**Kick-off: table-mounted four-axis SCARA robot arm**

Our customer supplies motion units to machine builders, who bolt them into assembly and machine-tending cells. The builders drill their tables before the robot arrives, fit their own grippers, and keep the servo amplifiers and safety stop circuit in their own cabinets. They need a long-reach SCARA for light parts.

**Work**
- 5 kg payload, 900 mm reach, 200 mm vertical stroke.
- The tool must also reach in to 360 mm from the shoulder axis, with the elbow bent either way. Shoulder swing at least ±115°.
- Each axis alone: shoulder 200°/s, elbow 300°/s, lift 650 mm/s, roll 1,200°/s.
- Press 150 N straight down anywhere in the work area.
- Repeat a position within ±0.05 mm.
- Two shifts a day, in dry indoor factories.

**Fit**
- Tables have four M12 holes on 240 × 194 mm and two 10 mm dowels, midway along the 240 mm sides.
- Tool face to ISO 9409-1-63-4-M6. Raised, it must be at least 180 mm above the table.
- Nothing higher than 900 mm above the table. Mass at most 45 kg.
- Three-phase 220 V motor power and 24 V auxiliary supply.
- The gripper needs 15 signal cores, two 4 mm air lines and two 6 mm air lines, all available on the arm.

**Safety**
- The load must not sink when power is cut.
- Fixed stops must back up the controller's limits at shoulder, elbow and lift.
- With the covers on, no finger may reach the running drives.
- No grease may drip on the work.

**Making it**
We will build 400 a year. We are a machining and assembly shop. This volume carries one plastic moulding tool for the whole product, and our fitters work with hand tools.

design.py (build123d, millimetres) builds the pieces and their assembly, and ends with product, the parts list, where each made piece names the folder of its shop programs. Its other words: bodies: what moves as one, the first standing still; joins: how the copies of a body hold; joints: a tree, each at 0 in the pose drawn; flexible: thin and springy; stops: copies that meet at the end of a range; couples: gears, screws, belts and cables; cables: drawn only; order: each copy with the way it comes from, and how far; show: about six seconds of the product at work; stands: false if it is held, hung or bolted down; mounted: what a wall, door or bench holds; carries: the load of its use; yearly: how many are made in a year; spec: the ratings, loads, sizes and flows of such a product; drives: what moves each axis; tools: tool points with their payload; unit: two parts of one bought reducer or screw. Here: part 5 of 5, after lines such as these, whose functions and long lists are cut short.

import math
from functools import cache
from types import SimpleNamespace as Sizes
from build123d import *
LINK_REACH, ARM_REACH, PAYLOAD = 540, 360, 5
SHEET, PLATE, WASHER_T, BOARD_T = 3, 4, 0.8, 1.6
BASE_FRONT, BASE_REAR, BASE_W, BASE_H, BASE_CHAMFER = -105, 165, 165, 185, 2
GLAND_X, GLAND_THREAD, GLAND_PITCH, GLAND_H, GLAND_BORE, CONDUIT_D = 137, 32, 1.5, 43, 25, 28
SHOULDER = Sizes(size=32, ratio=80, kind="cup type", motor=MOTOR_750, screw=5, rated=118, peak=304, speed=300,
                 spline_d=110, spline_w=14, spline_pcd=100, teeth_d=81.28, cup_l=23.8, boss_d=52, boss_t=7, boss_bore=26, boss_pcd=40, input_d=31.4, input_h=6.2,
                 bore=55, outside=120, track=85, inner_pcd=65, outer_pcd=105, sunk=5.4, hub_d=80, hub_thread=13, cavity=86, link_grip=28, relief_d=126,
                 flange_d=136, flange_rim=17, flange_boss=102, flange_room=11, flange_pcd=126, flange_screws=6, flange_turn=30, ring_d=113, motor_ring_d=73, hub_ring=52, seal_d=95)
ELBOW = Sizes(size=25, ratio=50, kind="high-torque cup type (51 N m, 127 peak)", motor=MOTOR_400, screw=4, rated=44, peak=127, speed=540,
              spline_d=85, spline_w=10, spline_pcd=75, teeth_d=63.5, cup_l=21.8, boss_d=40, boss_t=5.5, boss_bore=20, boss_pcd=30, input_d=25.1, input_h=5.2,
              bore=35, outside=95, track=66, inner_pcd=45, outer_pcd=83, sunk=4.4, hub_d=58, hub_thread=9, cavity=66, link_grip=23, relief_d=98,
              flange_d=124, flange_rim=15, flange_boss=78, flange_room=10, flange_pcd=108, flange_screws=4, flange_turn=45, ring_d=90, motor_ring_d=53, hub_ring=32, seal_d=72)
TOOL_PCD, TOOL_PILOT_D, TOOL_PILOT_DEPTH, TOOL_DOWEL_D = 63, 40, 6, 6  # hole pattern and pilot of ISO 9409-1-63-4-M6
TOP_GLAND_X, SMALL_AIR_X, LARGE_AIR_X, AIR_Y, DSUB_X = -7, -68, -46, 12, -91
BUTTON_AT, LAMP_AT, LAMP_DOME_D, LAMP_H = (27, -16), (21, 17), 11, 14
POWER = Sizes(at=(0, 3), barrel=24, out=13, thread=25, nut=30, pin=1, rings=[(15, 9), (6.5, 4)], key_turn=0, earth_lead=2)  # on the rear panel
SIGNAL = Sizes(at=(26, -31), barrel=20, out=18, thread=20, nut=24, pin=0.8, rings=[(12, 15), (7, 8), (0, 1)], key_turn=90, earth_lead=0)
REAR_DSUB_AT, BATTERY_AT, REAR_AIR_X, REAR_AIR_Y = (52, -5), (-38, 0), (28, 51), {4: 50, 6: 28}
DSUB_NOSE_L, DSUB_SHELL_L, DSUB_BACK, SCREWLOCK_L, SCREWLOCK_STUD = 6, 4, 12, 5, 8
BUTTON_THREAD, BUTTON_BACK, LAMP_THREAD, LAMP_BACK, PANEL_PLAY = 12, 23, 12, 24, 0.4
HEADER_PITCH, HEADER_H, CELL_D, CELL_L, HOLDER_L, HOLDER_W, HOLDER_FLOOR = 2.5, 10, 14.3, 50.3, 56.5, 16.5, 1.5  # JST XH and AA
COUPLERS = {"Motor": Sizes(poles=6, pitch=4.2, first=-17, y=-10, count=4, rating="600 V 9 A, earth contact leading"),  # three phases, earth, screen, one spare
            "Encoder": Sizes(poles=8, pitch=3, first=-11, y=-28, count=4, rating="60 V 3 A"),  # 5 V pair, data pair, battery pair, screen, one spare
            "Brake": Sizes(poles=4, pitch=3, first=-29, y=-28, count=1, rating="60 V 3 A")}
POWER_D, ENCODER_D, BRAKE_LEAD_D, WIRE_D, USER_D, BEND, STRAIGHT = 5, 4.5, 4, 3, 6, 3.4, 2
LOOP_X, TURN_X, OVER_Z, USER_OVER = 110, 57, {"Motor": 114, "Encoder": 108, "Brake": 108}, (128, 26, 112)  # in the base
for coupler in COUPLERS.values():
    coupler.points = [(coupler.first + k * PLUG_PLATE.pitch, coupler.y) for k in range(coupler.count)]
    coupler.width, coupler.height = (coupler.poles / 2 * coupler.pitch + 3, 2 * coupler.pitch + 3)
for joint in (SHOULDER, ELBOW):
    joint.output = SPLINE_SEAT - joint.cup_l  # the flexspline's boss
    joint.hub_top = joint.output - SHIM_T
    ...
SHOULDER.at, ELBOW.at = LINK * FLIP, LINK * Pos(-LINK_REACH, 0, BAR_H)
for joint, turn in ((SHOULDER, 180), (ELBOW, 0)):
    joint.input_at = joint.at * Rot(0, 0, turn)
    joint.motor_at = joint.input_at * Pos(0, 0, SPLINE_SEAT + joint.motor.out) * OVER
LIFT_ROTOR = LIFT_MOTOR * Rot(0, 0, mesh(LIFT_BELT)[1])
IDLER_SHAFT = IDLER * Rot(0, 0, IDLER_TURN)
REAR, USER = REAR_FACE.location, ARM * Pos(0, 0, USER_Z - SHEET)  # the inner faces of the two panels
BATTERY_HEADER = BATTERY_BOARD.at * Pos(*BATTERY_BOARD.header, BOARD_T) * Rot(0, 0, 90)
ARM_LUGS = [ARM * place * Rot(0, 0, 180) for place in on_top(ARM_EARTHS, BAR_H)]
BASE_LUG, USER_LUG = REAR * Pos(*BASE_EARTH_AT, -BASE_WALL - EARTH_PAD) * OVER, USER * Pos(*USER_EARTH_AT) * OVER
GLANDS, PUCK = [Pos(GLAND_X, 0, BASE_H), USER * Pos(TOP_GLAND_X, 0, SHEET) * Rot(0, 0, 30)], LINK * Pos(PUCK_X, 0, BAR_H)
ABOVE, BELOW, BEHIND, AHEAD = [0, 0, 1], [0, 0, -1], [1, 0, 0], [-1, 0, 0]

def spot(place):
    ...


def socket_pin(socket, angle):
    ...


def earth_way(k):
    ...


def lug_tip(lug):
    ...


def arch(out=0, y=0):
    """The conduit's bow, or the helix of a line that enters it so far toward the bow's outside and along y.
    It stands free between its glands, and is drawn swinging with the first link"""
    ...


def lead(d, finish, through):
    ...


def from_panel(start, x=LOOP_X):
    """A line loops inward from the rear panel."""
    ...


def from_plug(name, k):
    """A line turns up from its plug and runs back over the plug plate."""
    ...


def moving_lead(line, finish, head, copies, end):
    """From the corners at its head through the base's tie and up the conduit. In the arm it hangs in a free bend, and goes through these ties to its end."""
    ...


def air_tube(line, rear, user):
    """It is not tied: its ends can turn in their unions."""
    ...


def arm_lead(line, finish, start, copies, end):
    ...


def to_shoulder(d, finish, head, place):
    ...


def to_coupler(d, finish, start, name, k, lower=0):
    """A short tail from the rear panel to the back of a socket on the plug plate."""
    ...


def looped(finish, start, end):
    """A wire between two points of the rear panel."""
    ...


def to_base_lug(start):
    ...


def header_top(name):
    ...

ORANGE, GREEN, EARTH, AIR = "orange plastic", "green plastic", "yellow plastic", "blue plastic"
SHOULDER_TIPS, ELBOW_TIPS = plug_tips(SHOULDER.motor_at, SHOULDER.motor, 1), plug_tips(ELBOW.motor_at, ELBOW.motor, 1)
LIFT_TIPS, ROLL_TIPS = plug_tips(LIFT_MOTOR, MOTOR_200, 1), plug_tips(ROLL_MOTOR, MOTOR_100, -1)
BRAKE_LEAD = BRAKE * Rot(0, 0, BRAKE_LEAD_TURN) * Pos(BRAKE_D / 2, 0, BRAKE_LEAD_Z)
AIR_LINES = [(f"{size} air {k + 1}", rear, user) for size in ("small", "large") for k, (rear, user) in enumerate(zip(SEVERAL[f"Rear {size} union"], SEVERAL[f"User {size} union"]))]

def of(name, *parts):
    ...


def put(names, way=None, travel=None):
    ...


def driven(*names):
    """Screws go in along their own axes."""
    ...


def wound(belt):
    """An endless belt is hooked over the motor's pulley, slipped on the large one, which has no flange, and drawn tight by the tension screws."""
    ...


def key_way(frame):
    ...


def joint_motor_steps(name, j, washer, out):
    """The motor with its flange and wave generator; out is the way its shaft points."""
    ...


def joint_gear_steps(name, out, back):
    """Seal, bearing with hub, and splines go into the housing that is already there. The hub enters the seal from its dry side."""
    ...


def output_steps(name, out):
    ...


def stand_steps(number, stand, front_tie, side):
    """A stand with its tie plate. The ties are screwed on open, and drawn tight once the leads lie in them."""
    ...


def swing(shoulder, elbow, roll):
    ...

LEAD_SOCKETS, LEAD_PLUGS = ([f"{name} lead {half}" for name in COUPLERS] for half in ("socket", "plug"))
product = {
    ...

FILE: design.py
    # Rails. All come fused from the controller's cabinet, whose two-channel stop circuit must cut the brake output first, and the motor power once both brakes have closed.
    #   Motor power, three-phase 220 V from four servo amplifiers, on the power socket's 12 poles, which carry nothing else; one orange lead each:
    #     shoulder 4.1 A (12.3 A peak), elbow 2.4 A (7.2 A), lift 1.5 A (4.5 A), roll 1.1 A (3.3 A).
    #     Each lead's screen passes its coupler on a pole of its own, and goes on round the tail to the power socket's shell.
    #   Brake output, 24 V 0.6 A, through the signal socket and the black four-core lead to J1 of the arm board; J2 feeds the lift's brake, J5 the roll's.
    #   Control supply, 24 V 0.6 A, in the same lead: through the board's 1 A fuse and J3 to the release button, which also feeds both brakes.
    #   Lamp output, 24 V 15 mA, in the same lead, and from J4 to the power lamp. With their return these take 4 of the signal socket's 24 poles.
    #   Encoders, 5 V 0.4 A and four serial inputs, on 16 poles of the signal socket, one green lead each.
    #     Each lead's screen passes its coupler on a pole of its own, and goes on round the tail to the signal socket's shell.
    #     Both shells lie bare on the earthed rear panel, and hand the screens on to the controller's cables.
    #   Encoder backup, 3.6 V 0.2 mA, from the battery board to 2 poles of the signal socket, where it joins the four encoder leads.
    #   Protective earth from the power socket's leading pin to the earth bar, which lies bare on the rear panel. Its other six ways take the four
    #     motors' earth cores, the base and the outer arm's beam; a wire of its own joins the user panel to the beam. No lead touches the first link.
    #   For the tool: 15 cores, 24 V 1 A each, and four air tubes, 8 bar, from the rear panel to the user panel.
    # The harness is made on the bench, of torsion-rated robot cables (180 degrees a metre), laid up and greased in its conduit. Its crimped ends pass the glands bare,
    # and are then clicked into their plugs. The ties are drawn tight last, with the arm stretched. The worst pose twists it by 250 degrees over 1.43 m.
    # The lines to the rear panel and its plug plate are cut 150 longer than drawn, so that it can be laid aside to reach plugs and cells
    "cables": [
        lead(CONDUIT_D, "black plastic", [["base swivel", [GLAND_X, 0, BASE_H + GLAND_H], ABOVE], *arch(), ["arm swivel", list((GLANDS[1] * Pos(0, 0, GLAND_H)).position), BELOW]]),
        *[to_coupler(POWER_D - 1, ORANGE, socket_pin(POWER, angle), "Motor", k, -2) for k, angle in enumerate((180, 250, 310, 10))],
        *[to_coupler(WIRE_D, EARTH, earth_way(k + 1), "Motor", k, 2) for k in range(COUPLERS["Motor"].count)],
        *[to_coupler(ENCODER_D, GREEN, socket_pin(SIGNAL, angle), "Encoder", k) for k, angle in enumerate((180, 240, 300, 0))],
        to_coupler(BRAKE_LEAD_D, "black PVC", socket_pin(SIGNAL, 120), "Brake", 0),
        to_shoulder(POWER_D, ORANGE, from_plug("Motor", 0), SHOULDER_TIPS[0]),
        to_shoulder(ENCODER_D, GREEN, from_plug("Encoder", 1), SHOULDER_TIPS[1]),
        moving_lead("elbow power", ORANGE, from_plug("Motor", 2), ["Main tie-1", "Drop tie-1"], (ELBOW_TIPS[0], ABOVE)),
        moving_lead("elbow encoder", GREEN, from_plug("Encoder", 3), ["Main tie-2", "Drop tie-2"], (ELBOW_TIPS[1], ABOVE)),
        moving_lead("lift power", ORANGE, from_plug("Motor", 1), ["Main tie-1", "Power front tie-1", "Carrier tie-1"], (LIFT_TIPS[0], BELOW)),
        moving_lead("lift encoder", GREEN, from_plug("Encoder", 0), ["Main tie-2", "Signal front tie-1", "Carrier tie-1"], (LIFT_TIPS[1], BELOW)),
        moving_lead("roll power", ORANGE, from_plug("Motor", 3), ["Main tie-1"], (ROLL_TIPS[0], BELOW)),
        moving_lead("roll encoder", GREEN, from_plug("Encoder", 2), ["Main tie-2"], (ROLL_TIPS[1], BELOW)),
        moving_lead("brakes", "black PVC", from_plug("Brake", 0), ["Main tie-1", "Drop tie-1"], (header_top("J1"), BELOW)),
        moving_lead("earth", EARTH, from_panel(earth_way(5)), ["Main tie-1", "Drop tie-1"], (lug_tip(ARM_LUGS[0]), BEHIND)),
        moving_lead("user", "grey plastic", [*from_panel(spot(REAR * Pos(*REAR_DSUB_AT, SHEET - DSUB_BACK)), LOOP_X - 6), USER_OVER], ["Main tie-2"], (USER * Pos(DSUB_X, 0, SHEET - DSUB_BACK), ABOVE)),
        *[air_tube(*line) for line in AIR_LINES],
        looped(EARTH, socket_pin(POWER, 90), earth_way(0)),
        to_base_lug(earth_way(6)),
        arm_lead("panel earth", EARTH, (lug_tip(USER_LUG), AHEAD), ["Drop tie-2"], (lug_tip(ARM_LUGS[1]), BEHIND)),
        looped("red plastic", spot(BATTERY_HEADER * Pos(0, 0, HEADER_H)), socket_pin(SIGNAL, 60)),
        arm_lead("lift brake", "black PVC", (header_top("J2"), ABOVE), ["Drop tie-2", "Signal front tie-1", "Carrier tie-1"], (BRAKE_LEAD, -Plane(BRAKE_LEAD).x_dir)),
        arm_lead("button", "black PVC", (header_top("J3"), ABOVE), ["Drop tie-1", "Main tie-1"], (USER * Pos(*BUTTON_AT, SHEET - BUTTON_BACK), ABOVE)),
        arm_lead("lamp", "black PVC", (header_top("J4"), ABOVE), ["Drop tie-2", "Main tie-2"], (USER * Pos(*LAMP_AT, SHEET - LAMP_BACK), ABOVE)),
        arm_lead("roll brake", "black PVC", (header_top("J5"), ABOVE), ["Drop tie-2"], (ROLL_TIPS[2], BELOW)),
    ],
    # Screws go in with thread locker, which also seals the tapped holes through the bearings' inner rings. The cover's screws have a nylon patch
    # instead; the earth points are bare and dry, and locked by toothed lugs and spring washers. The cover is threaded on the conduit first, and stays on it when it is lifted.
    "order": [
        joint_motor_steps("Shoulder", SHOULDER, "Wave generator washer-1", ABOVE),
        output_steps("Shoulder", ABOVE),
        {"group": "shoulder", "steps": [put("Shoulder housing"), *joint_gear_steps("Shoulder", ABOVE, BELOW), put("@Shoulder drive", BELOW, 40), *driven("Shoulder flange screw")]},
        joint_motor_steps("Elbow", ELBOW, "Wave generator washer-2", BELOW),
        output_steps("Elbow", BELOW),
        {"group": "beam", "steps": [put("Outer arm beam"), put("Bracket dowel", ABOVE, 15), *joint_gear_steps("Elbow", BELOW, ABOVE)]},
        {"group": "arm", "steps": [
            put("First link"), put("Link plate", BELOW, 15), *driven("Link plate screw"), put("Elbow stop", ABOVE, 20), *driven("Elbow stop screw"), put("Elbow buffer", ABOVE, 20),
            put("@beam", ABOVE, 30), *driven("Elbow link screw"), put("Link cap-2", BELOW, 10), *driven("Elbow cap screw")]},
        {"group": "spindle", "steps": [
            put("Intermediate shaft"), put(["Ball bearing inner ring-1", "Ball bearing outer ring-1"], BELOW, 60), put("Bearing spacer", ABOVE, 30),
            put(["Ball bearing inner ring-2", "Ball bearing outer ring-2"], ABOVE, 15)]},
        {"group": "carrier", "steps": [
            put("Bearing carrier"), put("Carrier tension nut", AHEAD, 5), *driven("Carrier tension screw"),
            put("@spindle", ABOVE, 85), put("Circlip", ABOVE, 10), put("Intermediate key", key_way(IDLER_SHAFT), 8), put("Roll pinion", BELOW, 45)]},
        {"group": "roll drive", "steps": [
            put("Roll motor plate"), put("Roll tension nut", BEHIND, 5), *driven("Roll tension screw"),
            put(of("Roll", "motor", "rotor", "encoder", "plugs"), ABOVE, 50), *driven("Roll motor screw"), put("Roll pulley", BELOW, 25), *driven("Roll pulley set screw")]},
        {"group": "lift drive", "steps": [
            put("Lift motor plate"), put("Lift tension nut", BEHIND, 5), *driven("Lift tension screw"),
            put("Brake standoff", ABOVE, 10), *driven("Brake standoff screw"), put(of("Lift", "motor", "rotor", "encoder", "plugs"), BELOW, 55), *driven("Lift motor screw"),
            put("Lift key", key_way(LIFT_ROTOR), 8), put("Lift pulley", ABOVE, 40), *driven("Lift pulley set screw"), put("Brake stub", ABOVE, 15), *driven("Stub screw"), put("Stub key", key_way(LIFT_ROTOR), 5)]},
        {"group": "battery", "steps": [put("Battery board"), put(["Cell holder", "Battery header"], AHEAD, 15), put(["Cell", "Battery plug"], AHEAD, 20)]},
        {"group": "plug plate", "steps": [put("Plug plate"), put(LEAD_SOCKETS, AHEAD, 20), put(LEAD_PLUGS, AHEAD, 15)]},
        {"group": "rear panel", "steps": [
            put("Rear panel"), put(["Power socket", "Signal socket"], BEHIND, 25), put(["Power socket nut", "Socket nut", "Rear small union", "Rear large union"], AHEAD, 20),
            put(["Rear small nut", "Rear large nut"], BEHIND, 20), put("User socket-1", BEHIND, 20), put("Rear screwlock", BEHIND, 10), put("Rear screwlock nut", AHEAD, 15),
            put(["Earth bar", "Battery standoff", "Plug plate standoff"], AHEAD, 20), *driven("Rear earth screw", "Battery standoff screw", "Plug standoff screw"),
            put("@battery", AHEAD, 20), *driven("Battery board screw"), put("@plug plate", AHEAD, 20), *driven("Plug plate screw")]},
        {"group": "arm board", "steps": [put("Arm board"), put(["Four-way header", "Two-way header"], ABOVE, 10), put(["Four-way plug", "Two-way plug"], ABOVE, 10)]},
        {"group": "cover", "steps": [put("Cover"), put("Quill guard", ABOVE, 15)]},
        stand_steps(1, "Conduit stand-2", "Power front tie", -1),
        stand_steps(2, "Conduit stand-1", "Signal front tie", 1),
        {"group": "user panel", "steps": [
            put("User panel"), put(["Conduit gland-2", "Gland swivel-2", "User small union", "User large union", "Brake release button", "Power lamp", "User socket-2"], ABOVE, 30),
            put(["Gland nut", "User small nut", "User large nut", "Button nut", "Lamp nut"], BELOW, 30), put("User screwlock", ABOVE, 10), put("User screwlock nut", BELOW, 15),
            put("Earth lug-4", BELOW, 10), *driven("User earth screw")]},
        {"group": "base", "steps": [put("Base"), put(["Earth lug-1", "Base tie"], AHEAD, 10), *driven("Base earth screw", "Base tie screw"), put("Base floor", BELOW, 15), *driven("Base floor screw")]},
        put("@base"), put("Housing dowel", ABOVE, 15), put("@shoulder", ABOVE, 190), *driven("Housing screw"),
        put(["Shoulder stop", "Conduit gland-1", "Gland swivel-1"], ABOVE, 40), *driven("Shoulder stop screw"), put("Shoulder buffer", ABOVE, 30),
        put("@rear panel", BEHIND, 100), *driven("Rear panel screw"),

        put("@arm", ABOVE, 40), *driven("Shoulder link screw"), put("Link cap-1", ABOVE, 10), *driven("Link cap screw"),
        put(["Spline nut ring", "Spline nut"], BELOW, 70), *driven("Spline ring screw"), put("Spline nut pulley", ABOVE, 35), *driven("Spline pulley screw"),
        # The roll belt drops over the bell into its channel. The pinion is lowered into the wide part of the loop and drawn back into its end.
        put("Roll belt", ABOVE, 45), put("@carrier") | {"path": [[-38, 0, 0], [0, 0, 45]]}, put("Nut bracket", ABOVE, 30), *driven("Bracket screw", "Carrier screw"),
        put("Roll wheel", BELOW, 40), put("Wheel washer", BELOW, 25), *driven("Wheel screw"),
        put("@roll drive", ABOVE, 55), wound("Roll motor belt"), *driven("Roll plate screw"), put("Beam plate", BELOW, 15), *driven("Beam plate screw"),
        put(["Quill", "Screw nut", "Screw nut ring"], ABOVE, 200), *driven("Screw ring screw"),
        put("Screw nut pulley", ABOVE, 255), *driven("Screw pulley screw"),
        put("@lift drive", ABOVE, 120), wound("Lift belt"), *driven("Lift plate screw"),
        put("Brake plate", ABOVE, 25), *driven("Brake plate screw"), put(of("Brake", "disc", "armature", "coil"), ABOVE, 25), *driven("Brake screw"),
        put("@Elbow drive", ABOVE, 40), *driven("Elbow flange screw"),
        put(["Arm board standoff", "Earth lug-2", "Earth lug-3", "Tie post"], ABOVE, 15), *driven("Arm earth screw"), put("@arm board", ABOVE, 15), *driven("Arm board screw"),
        put("Carrier tie", ABOVE, 10), *driven("Carrier tie screw"), put("@stand 1", ABOVE, 15), put("@stand 2", ABOVE, 15), *driven("Stand screw"),
        put("@user panel", ABOVE, 30), *driven("User panel screw"),
        put("Quill bumper-2", ABOVE, 235), put("Thrust washer", ABOVE, 225), put("Quill bumper-1", BELOW, 55), put("Tool flange", BELOW, 45), *driven("Tool flange set screw", "Tool flange screw"),
        put("Top collar", ABOVE, 20), *driven("Collar screw"), put("@cover", ABOVE, 360), *driven("Cover screw"),
    ],
    "show": [
        {"move": swing(55, 70, -90), "seconds": 1.1},
        {"move": {"lift": -180}, "seconds": 0.5},
        {"move": {"lift": -10}, "seconds": 0.5},
        {"move": swing(-75, 100, 270), "seconds": 1.5},
        {"move": {"lift": -180}, "seconds": 0.5},
        {"move": {"lift": 0}, "seconds": 0.5},
        {"move": swing(0, 0, 0), "seconds": 1.4},
    ],
    "stands": False,
    "mounted": ["Base-1"],
    "carries": [{"on": ["Tool flange-1"], "newtons": round(PAYLOAD * 9.81)}],
    "spec": {
        "grams": 38000,
        "volts": 220,
        "mates": [["Tool flange-1", f"PCD {TOOL_PCD}"]],
    },
}
